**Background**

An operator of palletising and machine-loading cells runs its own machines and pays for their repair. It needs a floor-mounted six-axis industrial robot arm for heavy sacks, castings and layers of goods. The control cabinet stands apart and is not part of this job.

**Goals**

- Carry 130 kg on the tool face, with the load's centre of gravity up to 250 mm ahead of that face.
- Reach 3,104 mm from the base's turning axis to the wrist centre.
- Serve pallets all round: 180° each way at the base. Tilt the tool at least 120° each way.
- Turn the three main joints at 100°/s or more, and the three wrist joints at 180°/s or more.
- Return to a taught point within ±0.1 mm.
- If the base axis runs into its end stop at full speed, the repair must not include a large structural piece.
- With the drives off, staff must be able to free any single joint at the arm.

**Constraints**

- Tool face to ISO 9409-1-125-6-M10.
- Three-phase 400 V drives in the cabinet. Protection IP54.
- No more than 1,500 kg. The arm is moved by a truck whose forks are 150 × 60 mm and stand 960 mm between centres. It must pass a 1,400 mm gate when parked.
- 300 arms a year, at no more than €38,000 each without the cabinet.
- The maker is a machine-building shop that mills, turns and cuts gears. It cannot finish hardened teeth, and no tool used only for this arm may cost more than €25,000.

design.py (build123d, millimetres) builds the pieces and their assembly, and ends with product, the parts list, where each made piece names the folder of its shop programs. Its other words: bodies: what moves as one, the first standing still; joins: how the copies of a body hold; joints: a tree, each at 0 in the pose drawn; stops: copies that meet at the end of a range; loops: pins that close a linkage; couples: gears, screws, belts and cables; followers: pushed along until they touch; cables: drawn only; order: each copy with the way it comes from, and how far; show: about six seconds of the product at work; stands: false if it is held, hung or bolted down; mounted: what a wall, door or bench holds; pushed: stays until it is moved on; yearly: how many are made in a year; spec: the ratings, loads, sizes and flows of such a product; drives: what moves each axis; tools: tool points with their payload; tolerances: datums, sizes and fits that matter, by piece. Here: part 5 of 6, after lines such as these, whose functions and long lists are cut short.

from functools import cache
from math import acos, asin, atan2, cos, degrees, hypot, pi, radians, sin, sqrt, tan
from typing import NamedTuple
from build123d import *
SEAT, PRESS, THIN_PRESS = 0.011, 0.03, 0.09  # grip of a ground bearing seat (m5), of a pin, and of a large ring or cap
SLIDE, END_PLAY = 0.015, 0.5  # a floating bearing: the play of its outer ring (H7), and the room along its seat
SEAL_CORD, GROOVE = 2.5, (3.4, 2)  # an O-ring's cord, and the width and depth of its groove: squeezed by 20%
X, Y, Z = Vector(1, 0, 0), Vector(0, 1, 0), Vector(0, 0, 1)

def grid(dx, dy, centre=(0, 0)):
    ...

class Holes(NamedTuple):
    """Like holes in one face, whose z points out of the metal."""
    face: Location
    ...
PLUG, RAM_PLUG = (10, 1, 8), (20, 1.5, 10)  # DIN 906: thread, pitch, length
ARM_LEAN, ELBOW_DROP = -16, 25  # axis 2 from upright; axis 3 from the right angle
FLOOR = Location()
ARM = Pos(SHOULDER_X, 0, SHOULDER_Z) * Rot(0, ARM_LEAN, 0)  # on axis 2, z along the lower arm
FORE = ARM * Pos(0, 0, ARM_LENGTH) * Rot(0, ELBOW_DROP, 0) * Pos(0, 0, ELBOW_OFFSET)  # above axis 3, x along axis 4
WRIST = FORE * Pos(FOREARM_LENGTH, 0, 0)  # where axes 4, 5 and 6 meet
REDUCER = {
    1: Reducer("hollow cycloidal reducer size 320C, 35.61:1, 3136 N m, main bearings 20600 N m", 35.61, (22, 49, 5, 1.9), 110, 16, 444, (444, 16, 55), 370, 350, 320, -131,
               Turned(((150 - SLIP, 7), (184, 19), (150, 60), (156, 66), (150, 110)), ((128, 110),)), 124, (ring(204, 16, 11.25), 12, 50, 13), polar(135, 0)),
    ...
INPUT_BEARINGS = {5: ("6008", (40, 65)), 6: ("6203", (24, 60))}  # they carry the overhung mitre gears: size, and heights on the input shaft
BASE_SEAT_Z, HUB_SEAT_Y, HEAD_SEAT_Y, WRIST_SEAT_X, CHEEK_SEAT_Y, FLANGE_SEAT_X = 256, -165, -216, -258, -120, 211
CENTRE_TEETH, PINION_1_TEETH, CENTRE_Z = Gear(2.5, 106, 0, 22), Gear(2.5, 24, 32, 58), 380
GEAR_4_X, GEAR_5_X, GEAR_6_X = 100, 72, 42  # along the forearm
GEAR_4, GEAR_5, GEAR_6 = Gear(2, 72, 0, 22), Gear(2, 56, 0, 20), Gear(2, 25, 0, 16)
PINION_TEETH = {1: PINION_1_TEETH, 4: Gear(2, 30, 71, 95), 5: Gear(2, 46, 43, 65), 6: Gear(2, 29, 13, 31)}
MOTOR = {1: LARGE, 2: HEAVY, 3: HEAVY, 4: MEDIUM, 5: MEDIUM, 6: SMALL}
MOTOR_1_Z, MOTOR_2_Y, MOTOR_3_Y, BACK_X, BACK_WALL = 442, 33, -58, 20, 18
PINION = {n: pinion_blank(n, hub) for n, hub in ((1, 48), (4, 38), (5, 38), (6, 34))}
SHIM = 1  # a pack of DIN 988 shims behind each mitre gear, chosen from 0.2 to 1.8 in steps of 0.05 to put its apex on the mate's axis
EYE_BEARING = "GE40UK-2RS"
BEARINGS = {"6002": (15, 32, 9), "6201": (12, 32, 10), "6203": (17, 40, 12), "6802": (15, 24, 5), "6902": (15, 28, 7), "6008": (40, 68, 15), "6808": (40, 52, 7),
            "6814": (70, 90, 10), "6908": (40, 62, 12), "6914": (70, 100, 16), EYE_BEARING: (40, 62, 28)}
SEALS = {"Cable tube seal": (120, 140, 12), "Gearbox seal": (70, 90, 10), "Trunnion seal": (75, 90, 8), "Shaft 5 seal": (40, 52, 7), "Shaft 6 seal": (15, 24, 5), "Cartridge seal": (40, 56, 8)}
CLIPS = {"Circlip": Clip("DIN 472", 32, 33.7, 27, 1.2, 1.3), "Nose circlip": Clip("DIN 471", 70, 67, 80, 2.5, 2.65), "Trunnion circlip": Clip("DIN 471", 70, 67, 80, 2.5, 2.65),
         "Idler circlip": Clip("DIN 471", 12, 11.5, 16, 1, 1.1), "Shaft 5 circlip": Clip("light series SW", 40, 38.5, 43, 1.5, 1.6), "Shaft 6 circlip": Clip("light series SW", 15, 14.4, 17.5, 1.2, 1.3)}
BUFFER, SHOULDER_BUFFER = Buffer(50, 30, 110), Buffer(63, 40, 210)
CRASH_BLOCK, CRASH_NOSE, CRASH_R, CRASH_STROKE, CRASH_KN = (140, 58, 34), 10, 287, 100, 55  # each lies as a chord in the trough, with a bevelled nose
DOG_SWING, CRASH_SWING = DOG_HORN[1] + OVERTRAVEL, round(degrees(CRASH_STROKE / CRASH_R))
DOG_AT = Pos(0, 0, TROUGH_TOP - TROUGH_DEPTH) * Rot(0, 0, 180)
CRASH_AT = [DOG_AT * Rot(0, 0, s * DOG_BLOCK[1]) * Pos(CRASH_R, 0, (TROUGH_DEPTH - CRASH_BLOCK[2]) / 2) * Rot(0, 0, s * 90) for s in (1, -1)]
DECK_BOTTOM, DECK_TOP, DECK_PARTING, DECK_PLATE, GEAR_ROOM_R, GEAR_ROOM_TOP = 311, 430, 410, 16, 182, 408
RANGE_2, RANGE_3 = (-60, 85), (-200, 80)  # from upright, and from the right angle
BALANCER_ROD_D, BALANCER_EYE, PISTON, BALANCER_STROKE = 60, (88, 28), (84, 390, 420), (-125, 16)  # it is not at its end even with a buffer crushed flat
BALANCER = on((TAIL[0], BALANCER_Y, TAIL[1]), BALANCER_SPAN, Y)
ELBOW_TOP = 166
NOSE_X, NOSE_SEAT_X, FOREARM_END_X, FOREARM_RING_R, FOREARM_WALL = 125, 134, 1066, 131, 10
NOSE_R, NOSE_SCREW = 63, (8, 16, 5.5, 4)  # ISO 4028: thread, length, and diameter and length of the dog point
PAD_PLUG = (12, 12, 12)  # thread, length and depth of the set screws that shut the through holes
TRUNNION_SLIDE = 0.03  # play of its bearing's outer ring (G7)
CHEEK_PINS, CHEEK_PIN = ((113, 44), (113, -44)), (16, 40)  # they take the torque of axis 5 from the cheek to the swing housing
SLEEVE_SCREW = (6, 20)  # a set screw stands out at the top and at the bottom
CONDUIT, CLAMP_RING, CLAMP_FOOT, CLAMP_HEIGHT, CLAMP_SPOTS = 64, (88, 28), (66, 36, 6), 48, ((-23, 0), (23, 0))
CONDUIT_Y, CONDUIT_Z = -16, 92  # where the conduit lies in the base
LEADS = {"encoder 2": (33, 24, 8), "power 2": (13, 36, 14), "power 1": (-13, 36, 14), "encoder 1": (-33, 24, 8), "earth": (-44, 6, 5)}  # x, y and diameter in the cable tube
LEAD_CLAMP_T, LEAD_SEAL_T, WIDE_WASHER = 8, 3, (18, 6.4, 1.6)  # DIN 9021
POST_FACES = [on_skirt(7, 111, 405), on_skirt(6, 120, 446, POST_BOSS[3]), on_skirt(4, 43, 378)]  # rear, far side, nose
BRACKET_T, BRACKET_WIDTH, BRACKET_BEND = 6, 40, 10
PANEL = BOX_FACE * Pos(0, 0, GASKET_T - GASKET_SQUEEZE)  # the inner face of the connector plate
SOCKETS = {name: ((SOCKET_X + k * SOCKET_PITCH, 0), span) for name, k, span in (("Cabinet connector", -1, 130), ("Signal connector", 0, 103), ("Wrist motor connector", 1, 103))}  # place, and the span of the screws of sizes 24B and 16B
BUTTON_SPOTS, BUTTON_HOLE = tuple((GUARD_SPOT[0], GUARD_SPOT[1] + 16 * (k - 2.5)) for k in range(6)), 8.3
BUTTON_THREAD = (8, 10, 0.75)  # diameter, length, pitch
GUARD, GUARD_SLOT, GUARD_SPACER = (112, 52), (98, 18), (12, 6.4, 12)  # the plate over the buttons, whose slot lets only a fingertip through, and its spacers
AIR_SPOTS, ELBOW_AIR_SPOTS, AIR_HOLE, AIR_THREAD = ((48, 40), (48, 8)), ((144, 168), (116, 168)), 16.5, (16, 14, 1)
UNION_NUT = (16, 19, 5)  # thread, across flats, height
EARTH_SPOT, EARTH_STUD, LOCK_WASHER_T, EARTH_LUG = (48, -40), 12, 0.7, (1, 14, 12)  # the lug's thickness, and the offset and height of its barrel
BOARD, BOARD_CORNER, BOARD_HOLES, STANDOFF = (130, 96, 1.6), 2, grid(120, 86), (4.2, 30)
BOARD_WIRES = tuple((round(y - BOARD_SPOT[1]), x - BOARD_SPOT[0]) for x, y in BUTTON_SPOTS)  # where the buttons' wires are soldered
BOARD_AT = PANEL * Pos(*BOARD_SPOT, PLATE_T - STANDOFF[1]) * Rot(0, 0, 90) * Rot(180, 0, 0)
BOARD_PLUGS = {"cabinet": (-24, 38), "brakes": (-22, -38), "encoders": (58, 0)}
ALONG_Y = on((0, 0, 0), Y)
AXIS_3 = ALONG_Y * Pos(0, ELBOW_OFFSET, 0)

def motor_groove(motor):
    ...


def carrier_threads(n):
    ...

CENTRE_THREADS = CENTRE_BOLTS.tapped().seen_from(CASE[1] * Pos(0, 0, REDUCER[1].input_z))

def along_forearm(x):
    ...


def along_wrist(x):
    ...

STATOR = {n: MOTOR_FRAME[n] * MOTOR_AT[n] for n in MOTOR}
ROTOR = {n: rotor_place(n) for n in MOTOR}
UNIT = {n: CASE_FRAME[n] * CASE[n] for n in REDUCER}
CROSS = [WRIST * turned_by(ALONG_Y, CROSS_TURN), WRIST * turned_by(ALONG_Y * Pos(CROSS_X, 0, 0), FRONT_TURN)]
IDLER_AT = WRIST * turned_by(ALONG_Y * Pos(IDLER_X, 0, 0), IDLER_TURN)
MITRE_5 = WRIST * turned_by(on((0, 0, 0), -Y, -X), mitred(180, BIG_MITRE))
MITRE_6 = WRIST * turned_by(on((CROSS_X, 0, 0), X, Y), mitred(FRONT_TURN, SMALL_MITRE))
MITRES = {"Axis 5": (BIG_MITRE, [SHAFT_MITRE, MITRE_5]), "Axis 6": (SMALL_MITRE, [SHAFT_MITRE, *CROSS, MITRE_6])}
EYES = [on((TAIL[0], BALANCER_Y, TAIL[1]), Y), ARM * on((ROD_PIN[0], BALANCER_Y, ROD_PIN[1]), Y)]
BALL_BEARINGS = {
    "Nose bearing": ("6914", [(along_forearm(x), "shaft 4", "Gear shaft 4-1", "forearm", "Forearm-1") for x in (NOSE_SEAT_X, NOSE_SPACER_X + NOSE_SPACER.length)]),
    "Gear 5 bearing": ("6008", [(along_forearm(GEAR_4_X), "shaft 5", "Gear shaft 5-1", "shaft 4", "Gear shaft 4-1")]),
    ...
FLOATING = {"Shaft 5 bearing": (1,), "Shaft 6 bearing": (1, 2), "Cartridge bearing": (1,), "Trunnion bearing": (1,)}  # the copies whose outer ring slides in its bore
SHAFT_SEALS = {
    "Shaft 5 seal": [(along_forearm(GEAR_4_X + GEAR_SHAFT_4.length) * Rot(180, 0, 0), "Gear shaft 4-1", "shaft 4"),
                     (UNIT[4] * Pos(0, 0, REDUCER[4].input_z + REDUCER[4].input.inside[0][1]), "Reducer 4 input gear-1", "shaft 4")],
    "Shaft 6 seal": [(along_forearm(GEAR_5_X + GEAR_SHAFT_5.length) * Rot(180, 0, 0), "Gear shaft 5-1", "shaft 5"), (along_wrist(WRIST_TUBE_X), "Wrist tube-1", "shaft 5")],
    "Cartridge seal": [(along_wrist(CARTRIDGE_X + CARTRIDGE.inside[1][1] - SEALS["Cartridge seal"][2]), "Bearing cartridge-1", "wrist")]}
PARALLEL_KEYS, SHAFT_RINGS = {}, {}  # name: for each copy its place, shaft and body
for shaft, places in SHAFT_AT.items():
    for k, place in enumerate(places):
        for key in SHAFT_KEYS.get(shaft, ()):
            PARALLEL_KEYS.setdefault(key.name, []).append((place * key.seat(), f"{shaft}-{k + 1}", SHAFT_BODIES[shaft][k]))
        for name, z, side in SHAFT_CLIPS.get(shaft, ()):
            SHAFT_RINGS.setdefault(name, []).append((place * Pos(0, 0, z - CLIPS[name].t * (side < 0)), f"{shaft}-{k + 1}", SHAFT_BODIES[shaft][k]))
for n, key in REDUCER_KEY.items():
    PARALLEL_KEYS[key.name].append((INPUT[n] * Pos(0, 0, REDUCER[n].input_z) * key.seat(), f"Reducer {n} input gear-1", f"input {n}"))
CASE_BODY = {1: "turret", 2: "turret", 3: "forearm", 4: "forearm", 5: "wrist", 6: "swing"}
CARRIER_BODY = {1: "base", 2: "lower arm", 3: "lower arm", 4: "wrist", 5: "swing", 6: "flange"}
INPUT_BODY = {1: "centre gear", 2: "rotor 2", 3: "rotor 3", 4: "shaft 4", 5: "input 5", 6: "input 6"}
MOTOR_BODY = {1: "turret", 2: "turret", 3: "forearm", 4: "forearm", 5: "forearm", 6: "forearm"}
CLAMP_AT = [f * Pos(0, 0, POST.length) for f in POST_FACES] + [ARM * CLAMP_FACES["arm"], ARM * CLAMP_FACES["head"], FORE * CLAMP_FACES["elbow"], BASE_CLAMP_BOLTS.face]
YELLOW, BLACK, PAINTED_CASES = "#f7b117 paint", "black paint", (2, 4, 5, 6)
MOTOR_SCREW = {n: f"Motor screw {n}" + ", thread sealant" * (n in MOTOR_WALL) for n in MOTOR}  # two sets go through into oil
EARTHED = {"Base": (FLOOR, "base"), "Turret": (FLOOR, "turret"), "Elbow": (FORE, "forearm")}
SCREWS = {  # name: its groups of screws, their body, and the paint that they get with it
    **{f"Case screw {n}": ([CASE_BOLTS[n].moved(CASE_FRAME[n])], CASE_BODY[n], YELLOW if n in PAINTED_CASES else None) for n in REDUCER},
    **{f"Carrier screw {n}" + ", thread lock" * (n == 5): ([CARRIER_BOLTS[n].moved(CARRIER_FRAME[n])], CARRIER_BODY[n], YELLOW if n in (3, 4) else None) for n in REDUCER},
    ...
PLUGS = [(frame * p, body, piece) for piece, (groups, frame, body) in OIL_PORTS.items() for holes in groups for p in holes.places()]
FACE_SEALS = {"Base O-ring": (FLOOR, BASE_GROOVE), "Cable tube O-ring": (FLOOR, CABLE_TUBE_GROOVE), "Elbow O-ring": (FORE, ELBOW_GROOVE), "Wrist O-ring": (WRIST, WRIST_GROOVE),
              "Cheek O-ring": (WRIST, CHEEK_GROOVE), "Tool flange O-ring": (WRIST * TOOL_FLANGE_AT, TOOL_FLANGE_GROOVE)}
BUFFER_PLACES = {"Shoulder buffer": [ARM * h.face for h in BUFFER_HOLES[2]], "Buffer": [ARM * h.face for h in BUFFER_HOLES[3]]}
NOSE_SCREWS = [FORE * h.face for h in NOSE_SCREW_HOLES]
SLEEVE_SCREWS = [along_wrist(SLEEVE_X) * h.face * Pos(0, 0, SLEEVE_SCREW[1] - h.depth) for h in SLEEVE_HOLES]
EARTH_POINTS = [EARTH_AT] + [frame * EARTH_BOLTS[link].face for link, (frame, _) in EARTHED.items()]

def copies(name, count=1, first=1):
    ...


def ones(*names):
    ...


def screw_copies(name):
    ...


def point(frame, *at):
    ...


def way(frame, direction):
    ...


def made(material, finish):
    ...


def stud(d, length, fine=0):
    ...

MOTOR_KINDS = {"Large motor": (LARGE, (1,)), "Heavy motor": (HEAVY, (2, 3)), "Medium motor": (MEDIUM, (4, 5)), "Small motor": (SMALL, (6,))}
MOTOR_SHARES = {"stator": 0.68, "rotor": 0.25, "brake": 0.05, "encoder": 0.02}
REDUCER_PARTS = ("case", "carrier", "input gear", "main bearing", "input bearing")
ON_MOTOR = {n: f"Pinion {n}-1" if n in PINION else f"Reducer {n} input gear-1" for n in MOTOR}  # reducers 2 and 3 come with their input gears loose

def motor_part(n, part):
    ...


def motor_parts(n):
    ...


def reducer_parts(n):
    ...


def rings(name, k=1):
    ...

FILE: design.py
MADE = [(made("ductile iron", BLACK), ["Base"]), (made("ductile iron", YELLOW), ["Turret", "Lower arm", "Elbow housing", "Forearm", "Wrist body"]), (made("aluminium A356", YELLOW), ["Swing housing"]),
        (made("aluminium 6061-T6", YELLOW), ["Wrist cheek", "Cheek cap", "Gear cover"]), (made("steel C45", "blackened steel"), ["Tool flange", "Stop dog"]),
        (made("case-hardening steel 16MnCr5", "steel"), ["Centre gear", "Pinion 1", "Pinion 4", "Pinion 5", "Pinion 6", "Gear shaft 4", "Gear shaft 5", "Gear 6", "Wrist gear", "Idler gear"]),
        (made("steel C45", "steel"), ["Elbow shaft", "Wrist tube", "Wrist shaft", "Cross shaft", "Idler stud", "Bearing cartridge", "Cable tube", "Nose spacer"]),
        (made("structural steel S355", "steel"), ["Drive tube 4", "Drive tube 5", "Drive tube 6"]), (made("alloy steel 42CrMo4", YELLOW), ["Tail pin", "Rod pin"]),
        (made("structural steel S355", BLACK), ["Fork pocket", "Dog cover"]), (made("mild steel S235", BLACK), ["Connector plate", "Bottom cover", "Button guard"]),
        (made("structural steel S355", YELLOW), ["Arm bracket", "Head bracket", "Elbow bracket", "Seal sleeve"]),
        (made("free-cutting steel 11SMnPb30", "blackened steel"), ["Clamp post"]), (made("TPU", YELLOW.replace("paint", "plastic")), ["Hub cover"]),
        (made("rubber NBR", "black rubber"), ["Cover gasket", "Plate gasket", "Bottom gasket", "Lead seal"]), (made("FR4", "green"), ["Brake board"]), (made("acetal (POM)", "black plastic"), ["Lead clamp"]),
        (made("structural steel S355", "blackened steel"), ["Carrier ring"]), (made("steel C45", "blackened steel"), ["Eye spacer"])]
pieces = {name: kind(name) for kind, names in MADE for name in names}
BALANCER_NAME = f"nitrogen gas spring balancer, 34 kN push rising to 38 kN, stroke {BALANCER_STROKE[1] - BALANCER_STROKE[0]}"
pieces |= {
    "Axis 5 mitre gear": {"bought": "ground mitre gear m2.5 z25, face 10, bore 35 with a DIN 6885-3 keyway in the hub only", "material": "case-hardening steel 16MnCr5", "finish": "steel"},
    "Axis 6 mitre gear": {"bought": "ground mitre gear m2 z20, bore 15 with keyway", "material": "case-hardening steel 16MnCr5", "finish": "steel"},
    **{f"{axis} shim pack": {"bought": f"DIN 988 shim rings {m.bore} x {m.boss}, pack of {SHIM}", "material": "steel", "finish": "steel"} for axis, (m, _) in MITRES.items()},
    "Balancer barrel": {"bought": BALANCER_NAME, "material": "steel", "finish": BLACK, "grams": 32000}, "Balancer rod": {"bought": BALANCER_NAME, "material": "steel", "finish": "blackened steel", "grams": 8000},
    "Conduit clamp": {"bought": "hinged conduit clamp for 64 mm conduit", "material": "PA6", "finish": "black plastic", "grams": 120},
    **{name: {"bought": f"keyed heavy-duty bulkhead connector {inserts}", "material": "aluminium", "finish": "grey paint", "grams": grams} for name, inserts, grams in (
        ("Cabinet connector", "size 24B, five 2-pole modules 1000 V 70 A", 420), ("Wrist motor connector", "size 16B, three 3-pole modules 690 V 40 A", 280),
        ("Signal connector", "size 16B, four 17-pole modules 160 V 10 A", 260))},
    "Guard spacer": {"bought": "spacer sleeve {} x {} x {}".format(*GUARD_SPACER), "material": "steel", "finish": "zinc steel"},
    "Brake release button": {"bought": "sealed push button 8 mm with guard collar, normally open, 60 V 3 A", "material": "brass", "finish": "black plastic", "grams": 5, "threads": stud(*BUTTON_THREAD)},
    "Button nut": {"bought": "ISO4035 M8x0.75"},
    "Air union": {"bought": "bulkhead push-in union M16x1 for 8 mm tube", "material": "brass", "finish": "nickel", "grams": 30, "threads": stud(*AIR_THREAD)},
    "Union nut": {"bought": "bulkhead lock nut M16x1", "material": "brass", "finish": "nickel", "threads": Holes(Pos(0, 0, UNION_NUT[2]), ((0, 0),), UNION_NUT[0], UNION_NUT[2], fine=AIR_THREAD[2]).threads()},
    "Pad plug, thread sealant": {"bought": "ISO4026 M{}x{}".format(*PAD_PLUG), "finish": "blackened steel"},
    "Sleeve screw, thread lock": {"bought": "ISO4026 M{}x{}".format(*SLEEVE_SCREW), "finish": YELLOW},
    "Nose screw, thread lock": {"bought": "ISO 4028 dog point set screw M{}x{}".format(*NOSE_SCREW), "material": "steel", "finish": "blackened steel", "threads": stud(NOSE_SCREW[0], NOSE_SCREW[1] - NOSE_SCREW[3])},
    "Standoff": {"bought": f"STANDOFF M3x{STANDOFF[1]}"}, "Earth stud": {"bought": f"STUD M6x{EARTH_STUD}"}, "Earth nut": {"bought": "ISO4032 M6"},
    "Earth lock washer": {"bought": "DIN 6798 serrated lock washer A 6.4", "material": "spring steel", "finish": "zinc steel"},
    "Lead clamp washer": {"bought": "DIN 9021 washer 6.4", "material": "steel", "finish": "blackened steel"},
    "Earth lug": {"bought": "angled ring lug M6 for 10 mm2", "material": "copper", "finish": "tin"},
    **{name: {"bought": f"hardened diamond locating pin {size}", "material": "steel", "finish": "steel"} for name, size in (("Dowel", "10 x 20"), ("Wrist dowel", "6 x 12"))},
    "Cheek pin": {"bought": "hardened round locating pin {} x {}, head g6".format(*CHEEK_PIN), "material": "steel", "finish": "steel"},
    **{name: {"bought": f"{clip.series} circlip {clip.d} x {clip.t}", "material": "spring steel", "finish": "blackened steel", "flexible": True} for name, clip in CLIPS.items()},
    **{name: {"bought": f"ORING {groove.d}x{SEAL_CORD}"} for name, (_, groove) in FACE_SEALS.items()},
    **{name: {"bought": f"polyurethane buffer {b.d} x {b.height} with M{b.stud[0]} stud", "material": "rubber", "finish": "black rubber", "grams": b.grams, "threads": stud(*b.stud)}
       for name, b in (("Buffer", BUFFER), ("Shoulder buffer", SHOULDER_BUFFER))},  # on a steel plate and stud
    "Crash block": {"bought": "pre-crushed aluminium honeycomb energy absorber {} x {} x {}, ".format(*CRASH_BLOCK) + f"{CRASH_KN} kN over {CRASH_STROKE} mm", "material": "aluminium", "finish": "aluminium", "grams": 100},
    **{name: {"bought": f"DIN 906 taper plug M{d}x{pitch}", "material": "steel", "finish": "zinc steel", "threads": stud(d, length, pitch)} for name, (d, pitch, length) in (("Oil plug", PLUG), ("Ram plug", RAM_PLUG))},
    **{name: {"bought": f"NBR radial shaft seal {d} x {outside} x {width}", "material": "rubber NBR", "finish": "black rubber"} for name, (d, outside, width) in SEALS.items()},
    **{name: {"bought": "DIN 6885 parallel key {} x {} x {}".format(*name[4:].split("x")), "material": "steel C45", "finish": "steel"} for name in PARALLEL_KEYS},
    **{name: {"bought": f"ISO4762 M{groups[0].d}x{groups[0].length}", "finish": paint or "blackened steel"} for name, (groups, _, paint) in SCREWS.items()},  # all of class 12.9
}
bodies = {
    "base": [], "stop dog": ones("Stop dog") + copies("Crash block", 2),
    "turret": ones("Turret", "Tail pin", "Cable tube seal", "Lead seal", "Eye spacer") + ["Earth lock washer-3", "Earth lug-3", "Pad plug, thread sealant-5"]
    + copies("Lead clamp", 2) + copies("Lead clamp washer", 4) + copies("Fork pocket", 2) + copies("Clamp post", 6) + copies("Conduit clamp", 3),
    "centre gear": ones("Centre gear"), "balancer": ones("Balancer barrel"), "balancer rod": ones("Balancer rod"),
    "lower arm": ones("Lower arm", "Rod pin", "Arm bracket", "Head bracket") + ["Eye spacer-2"] + copies("Hub cover", 3) + copies("Shoulder buffer", 2) + copies("Buffer", 2) + copies("Conduit clamp", 2, 4) + copies("Dowel", 2, 2),
    "forearm": ones("Elbow housing", "Forearm", "Elbow bracket", "Elbow O-ring", "Nose spacer") + ["Conduit clamp-6", "Dowel-5", "Earth lock washer-4", "Earth lug-4"]
    + copies("Gearbox seal", 2) + copies("Nose screw, thread lock", 2) + copies("Pad plug, thread sealant", 4) + copies("Air union", 2, 3) + copies("Union nut", 2, 3),
    "shaft 4": ones("Gear shaft 4", "Drive tube 4"), "shaft 5": ones("Gear shaft 5", "Drive tube 5", "Wrist tube", "Axis 5 mitre gear", "Axis 5 shim pack"),
    "shaft 6": ones("Gear 6", "Elbow shaft", "Drive tube 6", "Wrist shaft", "Axis 6 mitre gear", "Axis 6 shim pack"),
    "wrist": ones("Wrist body", "Bearing cartridge", "Circlip", "Trunnion circlip", "Wrist O-ring") + ["Dowel-4"], "input 5": ["Axis 5 mitre gear-2", "Axis 5 shim pack-2"],
    "cross shaft 1": ["Cross shaft-1", "Wrist gear-1", "Axis 6 mitre gear-2", "Axis 6 shim pack-2"],
    "swing": ones("Swing housing", "Wrist cheek", "Cheek O-ring", "Cheek cap", "Carrier ring", "Cover gasket", "Gear cover", "Seal sleeve", "Idler stud", "Idler circlip", "Trunnion seal", "Wrist dowel", "Ram plug") + ["Circlip-2"]
    + copies("Cheek pin", 2) + copies("Sleeve screw, thread lock", 2),
    "idler": ["Idler gear-1", "Circlip-3"], "cross shaft 2": ["Cross shaft-2", "Wrist gear-2", "Axis 6 mitre gear-3", "Axis 6 shim pack-3"], "input 6": ["Axis 6 mitre gear-4", "Axis 6 shim pack-4"],
    "flange": ["Tool flange-1", "Tool flange O-ring-1", "Wrist dowel-2"],
    **{f"rotor {n}": [motor_part(n, "rotor")] + ones(f"Pinion {n}") * (n in PINION) for n in MOTOR},
}
# Keys sit tight in P9 slots. Seals and clinched shanks grip by their own oversize; but for the seals of the nested shafts they are drawn at their nominal size
# The drive tubes float on their greased splines, and are shut in between the shafts.
joins = [[a, b, "press"] for a, b in [
    ("Cheek cap-1", "Wrist cheek-1"), ("Idler stud-1", "Swing housing-1"), ("Gear 6-1", "Elbow shaft-1"), ("Axis 5 mitre gear-1", "Wrist tube-1"),
    ("Axis 5 mitre gear-2", "Reducer 5 input gear-1"), ("Axis 6 mitre gear-1", "Wrist shaft-1"), ("Axis 6 mitre gear-4", "Reducer 6 input gear-1"),
    ("Cable tube seal-1", "Turret-1"), *[(seal, "Forearm-1") for seal in copies("Gearbox seal", 2)], *[(piece, "Swing housing-1") for piece in ones("Trunnion seal") + copies("Cheek pin", 2)],
    *[(gear, f"Cross shaft-{k}") for k in (1, 2) for gear in (f"Wrist gear-{k}", f"Axis 6 mitre gear-{k + 1}")],
    *[(cover, "Lower arm-1") for cover in copies("Hub cover", 3)], *[(standoff, "Connector plate-1") for standoff in copies("Standoff", 4)],
    *zip(copies("Dowel", 5) + copies("Wrist dowel", 2), ones("Base", "Lower arm", "Lower arm", "Wrist body", "Elbow housing", "Wrist cheek", "Tool flange")),
    ("Earth stud-1", "Connector plate-1")]]
joins += [[crash_block, "Stop dog-1", "glue"] for crash_block in copies("Crash block", 2)]
for kind, (motor, axes) in MOTOR_KINDS.items():
    pieces |= {f"{kind} {part}": {"bought": motor.name, "material": "steel", "finish": BLACK if part == "stator" else "steel", "grams": round(1000 * motor.kg * share)} for part, share in MOTOR_SHARES.items()}
    pieces[f"{kind} rotor"]["threads"] = motor.end_hole().threads()
    pieces[f"{kind} O-ring"] = {"bought": f"ORING {motor_groove(motor).d}x{SEAL_CORD}"}
    for n in axes:
        bodies[MOTOR_BODY[n]] += [motor_part(n, part) for part in ("stator", "brake", "encoder", "O-ring")]
for n, r in REDUCER.items():
    pieces |= {f"Reducer {n} {part}": {"bought": r.name, "material": "steel", "finish": "steel", "grams": round(1000 * kg)} for part, kg in zip(REDUCER_PARTS, r.kg)}
    pieces[f"Reducer {n} seal"] = {"bought": r.name, "material": "rubber NBR", "finish": "black rubber"}
    pieces[f"Reducer {n} case"]["finish"] = YELLOW if n in PAINTED_CASES else BLACK
    pieces[f"Reducer {n} carrier"]["threads"] = carrier_threads(n).threads()
    pieces[f"Reducer {n} O-ring"] = {"bought": f"ORING {r.pilot - 4}x{SEAL_CORD}"}
    bodies[CASE_BODY[n]] += ones(f"Reducer {n} case", f"Reducer {n} seal", f"Reducer {n} O-ring") + copies(f"Reducer {n} main bearing", 2)
    bodies[CARRIER_BODY[n]] += ones(f"Reducer {n} carrier") + copies(f"Reducer {n} input bearing", 2 * (n in INPUT_BEARINGS))
    bodies[INPUT_BODY[n]] += ones(f"Reducer {n} input gear")
pieces["Reducer 1 input gear"]["threads"] = CENTRE_THREADS.threads()
# The ball bearings have rubber seals and are greased for life; the balancer's eyes slide on PTFE fabric, and take no grease
# Each pressed ring takes up to 9 um of the radial clearance: the small bearings that are pressed on both rings are C4 (18 to 33 um), and so is the one on the milled trunnion (46 to 71); the others are C3
for name, (size, fitted) in BALL_BEARINGS.items():
    sizes = "{} x {} x {}".format(*BEARINGS[size])
    clearance = "C4" if name == "Trunnion bearing" or BEARINGS[size][0] <= 15 and name not in FLOATING else "C3"
    bought = f"sealed maintenance-free spherical plain bearing {size}, PTFE fabric, {sizes}" if size == EYE_BEARING else f"ball bearing {size}-2RS {clearance}, {sizes}"
    pieces |= {f"{name} {part} ring": {"bought": bought, "material": "bearing steel 100Cr6", "finish": "steel"} for part in ("inner", "outer")}
    for k, (_, inner_body, shaft, outer_body, seat) in enumerate(fitted, 1):
        inner, outer = rings(name, k)
        bodies[inner_body].append(inner)
        bodies[outer_body].append(outer)
        joins += [[inner, shaft, "press"]] + [[outer, seat, "press"]] * (k not in FLOATING.get(name, ()))
for name, fitted in (PARALLEL_KEYS | SHAFT_RINGS | SHAFT_SEALS).items():
    for copy, (_, holder, body) in zip(copies(name, len(fitted)), fitted):
        bodies[body].append(copy)
        joins += [[copy, holder, "press"]] * (name not in SHAFT_RINGS)
for name, (_, body, _) in SCREWS.items():
    bodies[body] += screw_copies(name)
for copy, (_, body, _) in zip(copies("Oil plug", len(PLUGS)), PLUGS):
    bodies[body].append(copy)


def hinge(name, parent, child, place, limits=None):
    return {"name": name, "type": "hinge", "on": parent, "moves": child, "at": point(place, 0, 0, 0), "axis": way(place, Z)} | ({"range": limits} if limits else {})


joints = [
    hinge("axis 1", "base", "turret", Pos(0, 0, DECK_BOTTOM), [-180, 180]),
    hinge("axis 2", "turret", "lower arm", ARM * ALONG_Y, [a - ARM_LEAN for a in RANGE_2]),
    hinge("axis 3", "lower arm", "forearm", FORE * AXIS_3, [a - ELBOW_DROP for a in RANGE_3]),
    hinge("axis 4", "forearm", "wrist", along_wrist(WRIST_SEAT_X), [-200, 200]),
    hinge("axis 5", "wrist", "swing", WRIST * ALONG_Y, [-135, 135]),
    hinge("axis 6", "swing", "flange", along_wrist(FLANGE_SEAT_X), [-360, 360]),
    hinge("stop dog", "base", "stop dog", DOG_AT, [-DOG_SWING, DOG_SWING]),
    hinge("balancer", "turret", "balancer", EYES[0]),
    {"name": "balancer rod", "type": "slide", "on": "balancer", "moves": "balancer rod", "at": point(BALANCER, 0, 0, PISTON[1]), "axis": way(BALANCER, Z), "range": list(BALANCER_STROKE)},
    *[hinge(f"rotor {n}", MOTOR_BODY[n], f"rotor {n}", ROTOR[n]) for n in MOTOR],
    # Shaft 5 runs in shaft 4 and the wrist body, shaft 6 in shaft 5, and cross shaft 1 in the wrist body; each hinge is given on a link with the same axis
    hinge("centre gear", "turret", "centre gear", UNIT[1]), hinge("shaft 4", "forearm", "shaft 4", along_forearm(NOSE_SEAT_X)),
    hinge("shaft 5", "forearm", "shaft 5", along_forearm(GEAR_4_X)), hinge("shaft 6", "forearm", "shaft 6", along_forearm(GEAR_5_X)),
    hinge("input 5", "wrist", "input 5", MITRE_5), hinge("cross shaft 1", "swing", "cross shaft 1", CROSS[0]), hinge("idler", "swing", "idler", IDLER_AT),
    hinge("cross shaft 2", "swing", "cross shaft 2", CROSS[1]), hinge("input 6", "swing", "input 6", MITRE_6),
]


def geared(follows, drive, ratio, *between):
    return {"follows": follows, "drive": drive, "ratio": ratio, "between": list(between)}


def spur(n, wheel, drive, name):
    return geared(f"rotor {n}", drive, -wheel.teeth / PINION_TEETH[n].teeth, f"Pinion {n}-1", name)


# The wrist is a differential: shaft 5 also turns with axis 4, and shaft 6 with axes 4 and 5. A couple names one drive, and holds with the other two axes at rest
couples = [
    *[geared(INPUT_BODY[n], f"axis {n}", r.ratio, f"Reducer {n} input gear-1", f"Reducer {n} carrier-1") | {"unit": True} for n, r in REDUCER.items()],
    spur(1, CENTRE_TEETH, "centre gear", "Centre gear-1"), spur(4, GEAR_4, "shaft 4", "Gear shaft 4-1"), spur(5, GEAR_5, "shaft 5", "Gear shaft 5-1"), spur(6, GEAR_6, "shaft 6", "Gear 6-1"),
    geared("shaft 5", "input 5", 1, "Axis 5 mitre gear-1", "Axis 5 mitre gear-2"), geared("cross shaft 2", "input 6", -1, "Axis 6 mitre gear-3", "Axis 6 mitre gear-4"),
    geared("idler", "cross shaft 2", -1, "Idler gear-1", "Wrist gear-2"), geared("cross shaft 1", "idler", -1, "Wrist gear-1", "Idler gear-1"),
    geared("shaft 6", "cross shaft 1", 1, "Axis 6 mitre gear-1", "Axis 6 mitre gear-2"),
]


def put(names, frame, direction, travel):
    return {"put": [names] if isinstance(names, str) else names, "from": way(frame, direction), "travel": travel}


def first(*names):
    return {"put": list(names)}


def led(names, frame, *moves):
    return {"put": [names], "path": [way(frame, move) for move in moves]}


def drive_in(name):
    """A step for each group of screws of that name."""
    steps, start = [], 1
    for bolts in SCREWS[name][0]:
        steps.append(put(copies(name, len(bolts.spots), start), bolts.face, Z, bolts.length + bolts.sunk + 5))
        start += len(bolts.spots)
    return steps


def drive_in_sideways(name):
    """Screws that come in from the side, between two flanges."""
    bolts = SCREWS[name][0][0]
    return [led(copy, bolts.face, (bolts.length + bolts.sunk + 5) * Z, 60 * Vector(*spot).normalized()) for copy, spot in zip(screw_copies(name), bolts.spots)]


def key_in(name, k):
    return put(f"{name}-{k}", PARALLEL_KEYS[name][k - 1][0], Z, 10)


def group(name, *steps):
    return {"group": name, "steps": [s for step in steps for s in (step if isinstance(step, list) else [step])]}


def fit_motor(n):
    """The motor gets its O-ring and its gear on the bench, and goes onto its spigot."""
    return [group(f"motor {n}", first(*motor_parts(n)), put(motor_part(n, "O-ring"), STATOR[n], Z, 70), put(ON_MOTOR[n], ROTOR[n], Z, 70), drive_in(f"Pinion screw {n}, thread lock")),
            put(f"@motor {n}", STATOR[n], -Z, 130 if n in PINION else 200), *drive_in(MOTOR_SCREW[n])]

def fit_reducer(n, *steps):
    """The reducer gets its O-ring, and what sits on its input, and goes into its pilot."""
    return [group(f"reducer {n}", first(*reducer_parts(n)), put(f"Reducer {n} O-ring-1", UNIT[n], -Z, 120), *steps), put(f"@reducer {n}", UNIT[n], Z, 160), *drive_in(f"Case screw {n}")]


def fit_cross_shaft(k):
    """The shaft with its bearings goes in from outside, and takes its mitre gear inside; a ram presses it on through the reducer's seat, or through the ram hole, while the shaft's outer end is backed."""
    at = CROSS[k - 1]
    return [group(f"cross shaft {k}", first(f"Cross shaft-{k}"), put(rings("Cross shaft bearing", 2 * k - 1), at, -Z, 35), put(rings("Cross shaft bearing", 2 * k), at, Z, 40),
                  put(f"Axis 6 shim pack-{k + 1}", at, -Z, 25), key_in("Key 5x5x16", 1 + 2 * k), key_in("Key 5x5x16", 2 + 2 * k)), put(f"@cross shaft {k}", at, Z, 95), put(f"Circlip-{k}", at, Z, 35),
            put("Axis 6 mitre gear-2", at, -Z, 120) if k == 1 else led("Axis 6 mitre gear-3", WRIST, -20 * Y, 100 * X)]


def plug_in(piece):
    return [put(f"Oil plug-{k}", place, Z, 25) for k, (place, _, owner) in enumerate(PLUGS, 1) if owner == piece]


def seal_in(name):
    frame, groove = FACE_SEALS[name]
    return put(f"{name}-1", frame * groove.face, Z, 25)


def screw_on(name, places, first=1):
    return [put(f"{name}-{k}", place, Z, 20) for k, place in enumerate(places, first)]


def earth(link):
    k = list(EARTHED).index(link) + 1
    return [put(f"{name}-{k + 1}", EARTH_POINTS[k], Z, 15) for name in ("Earth lock washer", "Earth lug")] + drive_in(f"{link} earth screw")


# The finished harness is drawn in before the lead seal, the clamps, the connector plate and the bottom cover close. The balancer gets its gas once both pins are in; the plugs come out again for oil and grease. These have no steps
order = group(
    "robot", first("Base-1"), put("Dowel-1", FLOOR, Z, 30), seal_in("Base O-ring"), plug_in("base"), earth("Base"),
    group("stop dog", first("Stop dog-1"), [put(f"Crash block-{k}", place, X, 10) for k, place in enumerate(CRASH_AT, 1)]), put("@stop dog", FLOOR, Z, 70), put("Dog cover-1", FLOOR, Z, 50), drive_in("Dog cover screw, thread lock"),
    group("turret", first("Turret-1"), put("Cable tube seal-1", FLOOR, -Z, 200), fit_reducer(1, put("Centre gear-1", FLOOR, Z, 30), drive_in("Centre gear screw, thread lock"))),
    put("@turret", FLOOR, Z, 80), drive_in("Carrier screw 1"), seal_in("Cable tube O-ring"), put("Cable tube-1", FLOOR, -Z, 450), drive_in("Cable tube screw"),
    fit_motor(1), fit_reducer(2), fit_motor(2), plug_in("turret"), earth("Turret"),
    group("lower arm", first("Lower arm-1"), put(copies("Dowel", 2, 2), ARM, Y, 90), screw_on("Shoulder buffer", BUFFER_PLACES["Shoulder buffer"]), screw_on("Buffer", BUFFER_PLACES["Buffer"])),
    put("@lower arm", ARM, -Y, 120), drive_in("Carrier screw 2"), [led(cover, ARM, -14 * Y, -260 * X - 60 * Z * (cover[-1] == "1")) for cover in ["Hub cover-1"]], put(copies("Hub cover", 2, 2), ARM, -Y, 20),
    put(copies("Eye spacer", 2), FLOOR, -Y, 140), group("balancer", first("Balancer barrel-1", "Balancer rod-1"), put(rings("Eye bearing", 1), FLOOR, -Y, 40), put(rings("Eye bearing", 2), FLOOR, -Y, 40)),
    put("@balancer", FLOOR, -X, 400) | {"turn": {"at": point(EYES[1], 0, 0, 0), "axis": [0, 1, 0], "angle": 20}},
    put("Tail pin-1", FLOOR, -Y, 170), drive_in("Tail pin screw, thread lock"), put("Pad plug, thread sealant-5", FLOOR, Y, 20), put("Rod pin-1", FLOOR, -Y, 170), drive_in("Rod pin screw, thread lock"),
    group("elbow", first("Elbow housing-1"), plug_in("elbow"), earth("Elbow"), fit_reducer(3), fit_motor(3), put("Dowel-5", FORE, X, 25), seal_in("Elbow O-ring")),
    put("@elbow", FORE, Y, 60), drive_in("Carrier screw 3"),
    group("forearm", first("Forearm-1"), plug_in("forearm"), put(copies("Pad plug, thread sealant", 4), FORE, Z, 35),
          put("Gearbox seal-1", FORE, -X, 100),
          group("gear shafts", first("Gear shaft 5-1"), put(rings("Gear 6 bearing"), FORE, -X, 15), put("Elbow shaft-1", FORE, X, 270), put(rings("Shaft 6 bearing", 1), FORE, X, 60),
                put("Shaft 6 circlip-2", FORE, X, 55), put("Shaft 6 seal-1", FORE, X, 50), key_in("Key 5x5x16", 1), put("Gear 6-1", FORE, -X, 35), put("Shaft 6 circlip-1", FORE, -X, 10),
                group("gear shaft 4", first("Gear shaft 4-1"), put(rings("Gear 5 bearing"), FORE, -X, 20), put(rings("Nose bearing", 1), FORE, X, 130), put("Nose spacer-1", FORE, X, 115),
                      put(rings("Nose bearing", 2), FORE, X, 85), put("Nose circlip-1", FORE, X, 70)),
                put("@gear shaft 4", FORE, X, 250), put(rings("Shaft 5 bearing"), FORE, X, 110), put("Shaft 5 circlip-1", FORE, X, 100), put("Shaft 5 seal-1", FORE, X, 95)),
          put("@gear shafts", FORE, -X, 230), screw_on("Nose screw, thread lock", NOSE_SCREWS)),
    put("@forearm", FORE, X, 220), drive_in_sideways("Forearm screw"), [put(f"Drive tube {n}-1", FORE, X, 850) for n in (6, 5, 4)], put("Gearbox seal-2", FORE, X, 40),
    fit_reducer(4, put("Shaft 5 seal-2", FORE, X, 40)),
    group("wrist", first("Wrist body-1"), put("Dowel-4", WRIST, -X, 20), seal_in("Wrist O-ring"), plug_in("wrist"), fit_cross_shaft(1),
          group("cartridge", first("Bearing cartridge-1"), put("Cartridge seal-1", WRIST, -X, 30), put(rings("Cartridge bearing", 2), WRIST, X, 20),
                group("wrist tube", first("Wrist tube-1"), put(rings("Cartridge bearing", 1), WRIST, X, 230)),
                put("@wrist tube", WRIST, -X, 230), put("Axis 5 shim pack-1", WRIST, X, 40), key_in("Key 10x6x22", 1), put("Axis 5 mitre gear-1", WRIST, X, 40),
                put(rings("Wrist shaft bearing"), WRIST, X, 25), put("Wrist shaft-1", WRIST, -X, 460),
                put(rings("Shaft 6 bearing", 2), WRIST, -X, 55), put("Shaft 6 circlip-3", WRIST, -X, 50), put("Shaft 6 seal-2", WRIST, -X, 45),
                put("Axis 6 shim pack-1", WRIST, X, 25), led("Key 5x5x16-2", WRIST, 4 * Y, 40 * X), put("Axis 6 mitre gear-1", WRIST, X, 30)),
          put("@cartridge", WRIST, -X, 260), drive_in("Cartridge screw, thread lock"),
          fit_reducer(5, put("Axis 5 shim pack-2", WRIST, Y, 45), led("Key 10x6x22-2", PARALLEL_KEYS["Key 10x6x22"][1][0], 4 * Z, -40 * X), put("Axis 5 mitre gear-2", WRIST, Y, 40))),
    put("@wrist", WRIST, X, 260), drive_in_sideways("Carrier screw 4"),
    group("swing", first("Swing housing-1"), plug_in("swing"), put(copies("Cheek pin", 2), WRIST, -Y, 25), fit_cross_shaft(2), put("Ram plug-1", WRIST, -Y, 110), put("Idler stud-1", WRIST, Y, 50),
          fit_reducer(6, put("Axis 6 shim pack-4", WRIST, -X, 25), key_in("Key 5x5x16", 7), put("Axis 6 mitre gear-4", WRIST, -X, 30)),
          put("Seal sleeve-1", WRIST, X, 30), screw_on("Sleeve screw, thread lock", SLEEVE_SCREWS),
          group("tool flange", first("Tool flange-1"), put("Wrist dowel-2", WRIST, -X, 15), seal_in("Tool flange O-ring")), put("@tool flange", WRIST, X, 15), drive_in("Carrier screw 6"), put("Trunnion seal-1", WRIST, Y, 60)),
    put("@swing", WRIST, Y, 260), put(rings("Trunnion bearing"), WRIST, Y, 45), put("Trunnion circlip-1", WRIST, Y, 35),
    group("cheek", first("Wrist cheek-1"), put("Wrist dowel-1", WRIST, Y, 15), seal_in("Cheek O-ring")), put("@cheek", WRIST, -Y, 30), drive_in("Cheek screw, thread lock"),
    put("Carrier ring-1", WRIST, -Y, 25), drive_in("Carrier screw 5, thread lock"), put("Cheek cap-1", WRIST, -Y, 10),
    put(copies("Wrist gear", 2), WRIST, Y, 35), put(copies("Shaft 6 circlip", 2, 4), WRIST, Y, 10),
    group("idler", first("Idler gear-1"), put(rings("Idler bearing"), WRIST, -Y, 20), put("Circlip-3", WRIST, -Y, 10)), put("@idler", WRIST, Y, 25), put("Idler circlip-1", WRIST, Y, 15),
    put("Cover gasket-1", WRIST, Y, 10), put("Gear cover-1", WRIST, Y, 10), drive_in("Cover screw, thread lock"), plug_in("cover"),
    fit_motor(6), fit_motor(5), fit_motor(4),
    [put(f"Fork pocket-{k}", FLOOR, side * Y, 30) for k, side in ((1, -1), (2, 1))], drive_in("Pocket screw, thread lock"),
    put("Arm bracket-1", ARM, -Y, 60), put("Head bracket-1", ARM, -Y, 140), drive_in("Arm bracket screw, thread lock"),
    group("elbow bracket", first("Elbow bracket-1"), put(copies("Air union", 2, 3), FORE, Z, 25), put(copies("Union nut", 2, 3), FORE, -Z, 20)), put("@elbow bracket", FORE, Z, 40), drive_in("Elbow bracket screw, thread lock"),
    [put(copies("Clamp post", 2, 2 * k + 1), f, Z, 20) for k, f in enumerate(POST_FACES)], [put(f"Conduit clamp-{k}", p, Z, 12) for k, p in enumerate(CLAMP_AT[:-1], 1)],
    led("Conduit clamp-7", FLOOR, -5 * Z, 100 * X, -150 * Z),
    put("Lead seal-1", FLOOR, Z, 20), [led(half, FLOOR, 2 * Z, side * 10 * X, 20 * Z) for half, side in zip(copies("Lead clamp", 2), (1, -1))],
    put(copies("Lead clamp washer", 4), FLOOR, Z, 10), drive_in("Lead clamp screw, thread lock"),
    drive_in("Base clamp screw, thread lock"), drive_in("Post screw, thread lock"), drive_in("Arm clamp screw, thread lock"), drive_in("Elbow clamp screw, thread lock"),
    group("connector plate", first("Connector plate-1"), put(copies("Standoff", 4), PANEL, Z, 40), put(ones(*SOCKETS), PANEL, Z, 30), drive_in("Socket screw, thread lock"),
          put(copies("Brake release button", 6), PANEL, Z, 25), put(copies("Button nut", 6), PANEL, -Z, 20), put(copies("Air union", 2), PANEL, Z, 25), put(copies("Union nut", 2), PANEL, -Z, 20),
          put("Earth stud-1", PANEL, Z, 15), *[put(name, PANEL, -Z, 15) for name in ones("Earth lock washer", "Earth lug", "Earth nut")], put("Brake board-1", PANEL, -Z, 15), drive_in("Board screw")),
    put("Plate gasket-1", PANEL, Z, 10), put("@connector plate", PANEL, Z, 50), drive_in("Plate screw, thread lock"),
    put(copies("Guard spacer", 2), PANEL, Z, 15), put("Button guard-1", PANEL, Z, 15), drive_in("Guard screw"),
    put("Bottom gasket-1", FLOOR, -Z, 20), put("Bottom cover-1", FLOOR, -Z, 20), drive_in("Bottom screw, thread lock"))["steps"]

FRAMES = {"base": FLOOR, "turret": FLOOR, "lower arm": ARM, "forearm": FORE}


def at(body, *spot, heading=None):
    """A point of a cable's way, in the frame of the link that carries it."""
    return [body, point(FRAMES[body], *spot), heading and way(FRAMES[body], Vector(heading).normalized())]


def held(body, place, spot, heading):
    return [body, point(place, *spot), way(place, heading)]


def clamped(k, body, sense=1):
    return held(body, CLAMP_AT[k], (0, 0, CLAMP_HEIGHT), sense * X)


def plugged(n, k):
    return held(MOTOR_BODY[n], STATOR[n], MOTOR[n].socket(k), -X)


def lugged(k, body):
    return held(body, EARTH_POINTS[k], (-EARTH_LUG[1], 0, EARTH_LUG[2]), -Z)


def behind_panel(spot, depth, sense=-1):
    return held("base", PANEL, (*spot, -depth), sense * Z)


def cable(d, *stops, finish="black rubber"):
    """A stop without a heading of its own takes it from its neighbours."""
    for before, stop, after in zip(stops, stops[1:], stops[2:]):
        ways = [(Vector(b[1]) - Vector(a[1])).normalized() for a, b in ((before, stop), (stop, after))]
        stop[2] = stop[2] or way(FLOOR, (ways[0] + ways[1]).normalized())
    return {"d": d, "finish": finish, "through": [list(stop) for stop in stops]}


def through_axis_1(lead):
    """Under the dog's trough, beside the conduit, up the cable tube and through the lead clamp."""
    x, y, _ = LEADS[lead]
    return (at("base", -335, y + 44, 88 - x, heading=X), at("base", -200, y + 30, 84 - x, heading=X), at("base", x - 50, y + 6, 140 - x / 2), at("base", x, y, 250, heading=Z),
            at("turret", x, y, MOTOR_1_Z + LEAD_SEAL_T + LEAD_CLAMP_T, heading=Z))


POWER_PINS, SIGNAL_PINS, WRIST_PINS = ([(x, y + 16 * k) for k in range(-2, 3)] for (x, y), _ in SOCKETS.values())
EARTH_PINS = grid(16, 8, POWER_PINS[4])
BOARD_PLUG = {name: held("base", BOARD_AT, (*spot, BOARD[2] + 8), Z) for name, spot in BOARD_PLUGS.items()}
CONDUIT_START, CONDUIT_END = (-290, CONDUIT_Y, CONDUIT_Z), CLAMP_AT[5] * Pos(26, 0, CLAMP_HEIGHT)


def into_conduit(y, z):
    return at("base", CONDUIT_START[0], CONDUIT_START[1] + y, CONDUIT_START[2] + z, heading=X)


def out_of_conduit(y, z):
    return held("forearm", CONDUIT_END, (0, y, z), X)


def round_elbow(y, z):
    """Out of the conduit, and back along the far side of the gearbox."""
    return out_of_conduit(y, z), held("forearm", CONDUIT_END, (62 - y, 62, z), Y)


# The cabinet (3 x 400 V, 32 A; left out) holds the six drives, the brake supply and the safety board. Its cables end at the base's three connectors.
# Power rail: 560 V link, through the drives. The cabinet connector (70 A) takes the nine phases of motors 1 to 3: peak 55 A for motor 1, 66 A for motors 2 and 3 (4 x 6 mm2).
# The wrist motor connector (40 A) takes the nine phases of the others: peak 24 A for motors 4 and 5, 16 A for motor 6 (4 x 2.5 mm2).
# Earth: from the frames of both, the fourth core of each power lead to its motor, and a wire each to the connector plate, the base, the turret and the elbow housing.
# Brake rail: 24 V 7 A, through the signal connector to the brake board; its six outputs (1.5 A at most) take no contacts, but join each motor's power lead behind the plate as a screened pair.
# Encoder rail: 5 V 1.5 A, through the signal connector; one screened lead each for encoder and winding sensor, which the board's 3.6 V cell joins behind that connector.
# Motors 1 and 2 have leads of their own through the cable tube; those of motors 3 to 6 and two air tubes run in the conduit, and part above the elbow, where its mouth is potted.
# Each lead is one length from connector to plug, tied to the conduit where it runs beside it; here those in the conduit end at its mouths
# The two-channel stop, gate and enabling circuits are the cabinet's: they take the torque off all drives and open the relay contacts of the six brakes.
# The release buttons lie 8 deep behind a slotted guard, and their supply is live only while the cabinet's key switch is turned and its enabling switch is held, with the drives off.
cables = [
    cable(CONDUIT, into_conduit(0, 0), at("base", -190, CONDUIT_Y, CONDUIT_Z, heading=X), at("base", -57, CONDUIT_Y, 149), at("base", 0, CONDUIT_Y, 287, heading=Z), at("turret", 0, CONDUIT_Y, 440, heading=Z),
          at("turret", -58, -39, 586, heading=(-8, -3, 8)), at("turret", -204, -64, 646, heading=-X),
          at("turret", -364, -17, 604, heading=(-7, 5, -5)), at("turret", -423, 101, 493, heading=(1, 7, -7)), clamped(0, "turret"),
          at("turret", -140, 378, 430), clamped(1, "turret"), at("turret", 290, 325, 440), at("turret", 435, 160, 415), clamped(2, "turret"),
          at("turret", 471, -210, 388), at("turret", 436, -350, 438), at("turret", 389, -440, 510), at("lower arm", 25, -505, -33), at("lower arm", 11, -530, 112), at("lower arm", 12, -508, 250),
          clamped(3, "lower arm"), at("lower arm", 14, -356, 520), at("lower arm", 10, -322, 720), at("lower arm", -4, -322, 1080), clamped(4, "lower arm", -1),
          at("lower arm", 18, -436, 1332), at("lower arm", 104, -519, 1402), at("forearm", 215, -605, -27), at("forearm", 315, -584, 62),  # a loop of 1240; axis 3 takes 1200 at its end
          at("forearm", 379, -489, 133), at("forearm", 376, -340, 178), at("forearm", 280, -148, 211),
          clamped(5, "forearm"), out_of_conduit(0, 0)),
    cable(14, behind_panel(POWER_PINS[2], 18), at("base", -374, 110, 130), at("base", -352, 32, 130), into_conduit(4, 18)), cable(20, behind_panel(WRIST_PINS[0], 18), into_conduit(-6, -14)),
    cable(16, behind_panel(SIGNAL_PINS[1], 18), into_conduit(18, -2)),
    cable(14, behind_panel(POWER_PINS[1], 18), *through_axis_1("power 1"), at("turret", -70, 44, 550), at("turret", -160, 32, 586, heading=-X), at("turret", -212, 84, 598, heading=Y), at("turret", -160, 136, 610, heading=X), plugged(1, 0)),
    cable(8, behind_panel(SIGNAL_PINS[2], 18), *through_axis_1("encoder 1"), at("turret", -84, 56, 600), at("turret", -186, 140, 660), plugged(1, 1)),
    cable(14, behind_panel(POWER_PINS[0], 18), *through_axis_1("power 2"), at("turret", 70, 46, 660), at("turret", 170, 110, 850), at("turret", 262, 160, 890), at("turret", 316, 218, 832), plugged(2, 0)),
    cable(8, behind_panel(SIGNAL_PINS[0], 18), *through_axis_1("encoder 2"), at("turret", 86, 42, 640), at("turret", 150, 160, 820), at("turret", 226, 246, 846), plugged(2, 1)),
    cable(12, *round_elbow(18, 0), at("forearm", 60, 10, 222), at("forearm", -58, -44, 228), plugged(4, 0)),
    cable(8, *round_elbow(18, 14), at("forearm", 50, -6, 236), at("forearm", -90, -80, 258), plugged(4, 1)),
    cable(12, *round_elbow(4, 0), at("forearm", 60, 92, 220), at("forearm", -60, 90, 222), plugged(5, 0)),
    cable(8, *round_elbow(4, 14), at("forearm", 50, 76, 234), at("forearm", -100, 54, 232), plugged(5, 1)),
    cable(12, *round_elbow(-2, -16), at("forearm", 110, 116, 202), at("forearm", 10, 166, 130), at("forearm", -50, 180, -44), plugged(6, 0)),
    cable(8, *round_elbow(14, -16), at("forearm", 110, 102, 208), at("forearm", -10, 156, 150), at("forearm", -90, 172, -10), plugged(6, 1)),
    cable(14, *round_elbow(-16, -6), at("forearm", 110, 132, 210), at("forearm", -10, 190, 130), at("forearm", -120, 210, -30), at("forearm", -196, 172, -130), plugged(3, 0)),
    cable(8, *round_elbow(-14, 8), at("forearm", 110, 134, 226), at("forearm", -20, 206, 146), at("forearm", -130, 230, -30), at("forearm", -196, 212, -180), plugged(3, 1)),
    cable(8, BOARD_PLUG["cabinet"], at("base", -384, -122, 106), at("base", -392, -42, 135), at("base", -394, 36, 132), behind_panel(SIGNAL_PINS[3], 18, 1)),
    cable(8, BOARD_PLUG["brakes"], at("base", -386, -42, 102), behind_panel(WRIST_PINS[2], 18, 1)), cable(6, BOARD_PLUG["encoders"], at("base", -380, -88, 172), at("base", -400, 40, 156), behind_panel(SIGNAL_PINS[4], 18, 1)),
    *[cable(3, behind_panel(spot, 16), held("base", BOARD_AT, (*pad, 0), Z)) for spot, pad in zip(BUTTON_SPOTS, BOARD_WIRES)],
    *[cable(5, *stops, finish="green plastic") for stops in (
        (behind_panel(EARTH_PINS[3], 18), at("base", -410, 118, 122), at("base", -412, 100, 70), at("base", -404, 0, 56), lugged(0, "base")),
        (behind_panel(EARTH_PINS[1], 18), at("base", -330, 134, 140), at("base", -222, 84, 136), lugged(1, "base")),
        (behind_panel(EARTH_PINS[2], 18), at("base", -372, 122, 146), *through_axis_1("earth"), at("turret", -84, 8, 494), lugged(2, "turret")),
        (behind_panel(EARTH_PINS[0], 18), at("base", -384, 100, 156), at("base", -362, 6, 146), into_conduit(-9, 22)),
        (*round_elbow(-14, -20), at("forearm", 150, 96, 190), at("forearm", 104, 92, 198), lugged(3, "forearm")))],
    *[cable(8, behind_panel(spot, 17), into_conduit(-19 - 3 * k, 14 - 11 * k)) for k, spot in enumerate(AIR_SPOTS)],
    *[cable(8, out_of_conduit(10 * k - 8, 22 + 3 * k), at("forearm", 246, 106 - 10 * k, 244 + 3 * k), at("forearm", x + 40, y - 22, 238 + 8 * k), at("forearm", x, y, ELBOW_TOP + BRACKET_T + 20, heading=-Z))
      for k, (x, y) in enumerate(ELBOW_AIR_SPOTS)],
]


def drawing(main, *seats, shoulder=False, placed=(), pins=(), faces=()):
    """A link's datums, which are the floor or shoulder of its main seat and that seat's bore; the bores that fit, those that also set a centre distance of gears, the pin holes, and the faces that set a mitre gear."""
    face = point(main.floor, main.d / 2 + 3, 0, main.depth) if shoulder else point(main.floor, main.d / 2 - 3, 0, 0)
    band = lambda seat: "JS7" if round(abs(round(seat.d) - seat.d), 3) in (SEAT, SLIDE, TRUNNION_SLIDE) else "H7"  # a bearing's bore is drawn at the middle of its band
    return {"general": "ISO 2768-mK", "datums": [face, point(main.floor, main.d / 2, 0, main.depth / 2)],
            "features": [{"at": point(seat.floor, seat.d / 2, 0, seat.depth / 2), "size": band(seat), "ra": 1.6} | ({"position": GEAR_POSITION} if seat in placed else {}) for seat in (main, *seats, *placed)]
            + [{"at": point(place, holes.d / 2, 0, 0), "size": "H7", "position": PIN_POSITION} for holes in pins for place in holes.places(-holes.depth / 2)]
            + [{"at": point(place, r, 0, 0), "place": FACE_PLACE} for place, r in faces]}


def shaft_drawing(blank, outside=(), inside=()):
    """The shoulders, at the ends of the steps with these numbers, that a nested shaft's bearings and shims stand on; the first is the datum."""
    datum, *others = [[0, (side[k][0] + side[k + 1][0] - 1) / 4, side[k][1]] for side, numbers in ((blank.outside, outside), (blank.inside, inside)) for k in numbers]
    return {"general": "ISO 2768-mK", "datums": [datum], "features": [{"at": spot, "place": FACE_PLACE} for spot in others]}


GEAR_POSITION, SPIGOT_POSITION = 0.1, 0.12  # the zones' diameters: with the pilots' play a centre distance strays by 0.19 at most, and the backlash of 0.2 by 0.14
FACE_PLACE, PIN_POSITION = 0.1, 0.03  # a mitre gear strays by 0.6 at most before it is shimmed, and a floating bearing by 0.4; each pair of pin holes is reamed in one set-up
TRUNNION_BAND, TRUNNION_POSITION = 0.016, 0.06  # its largest size leaves the C4 bearing 12 um of clearance; the zone, about the axis of reducer 5, shifts it by 0.055 at most at the ends of the swing, and its play takes about 0.04 of that
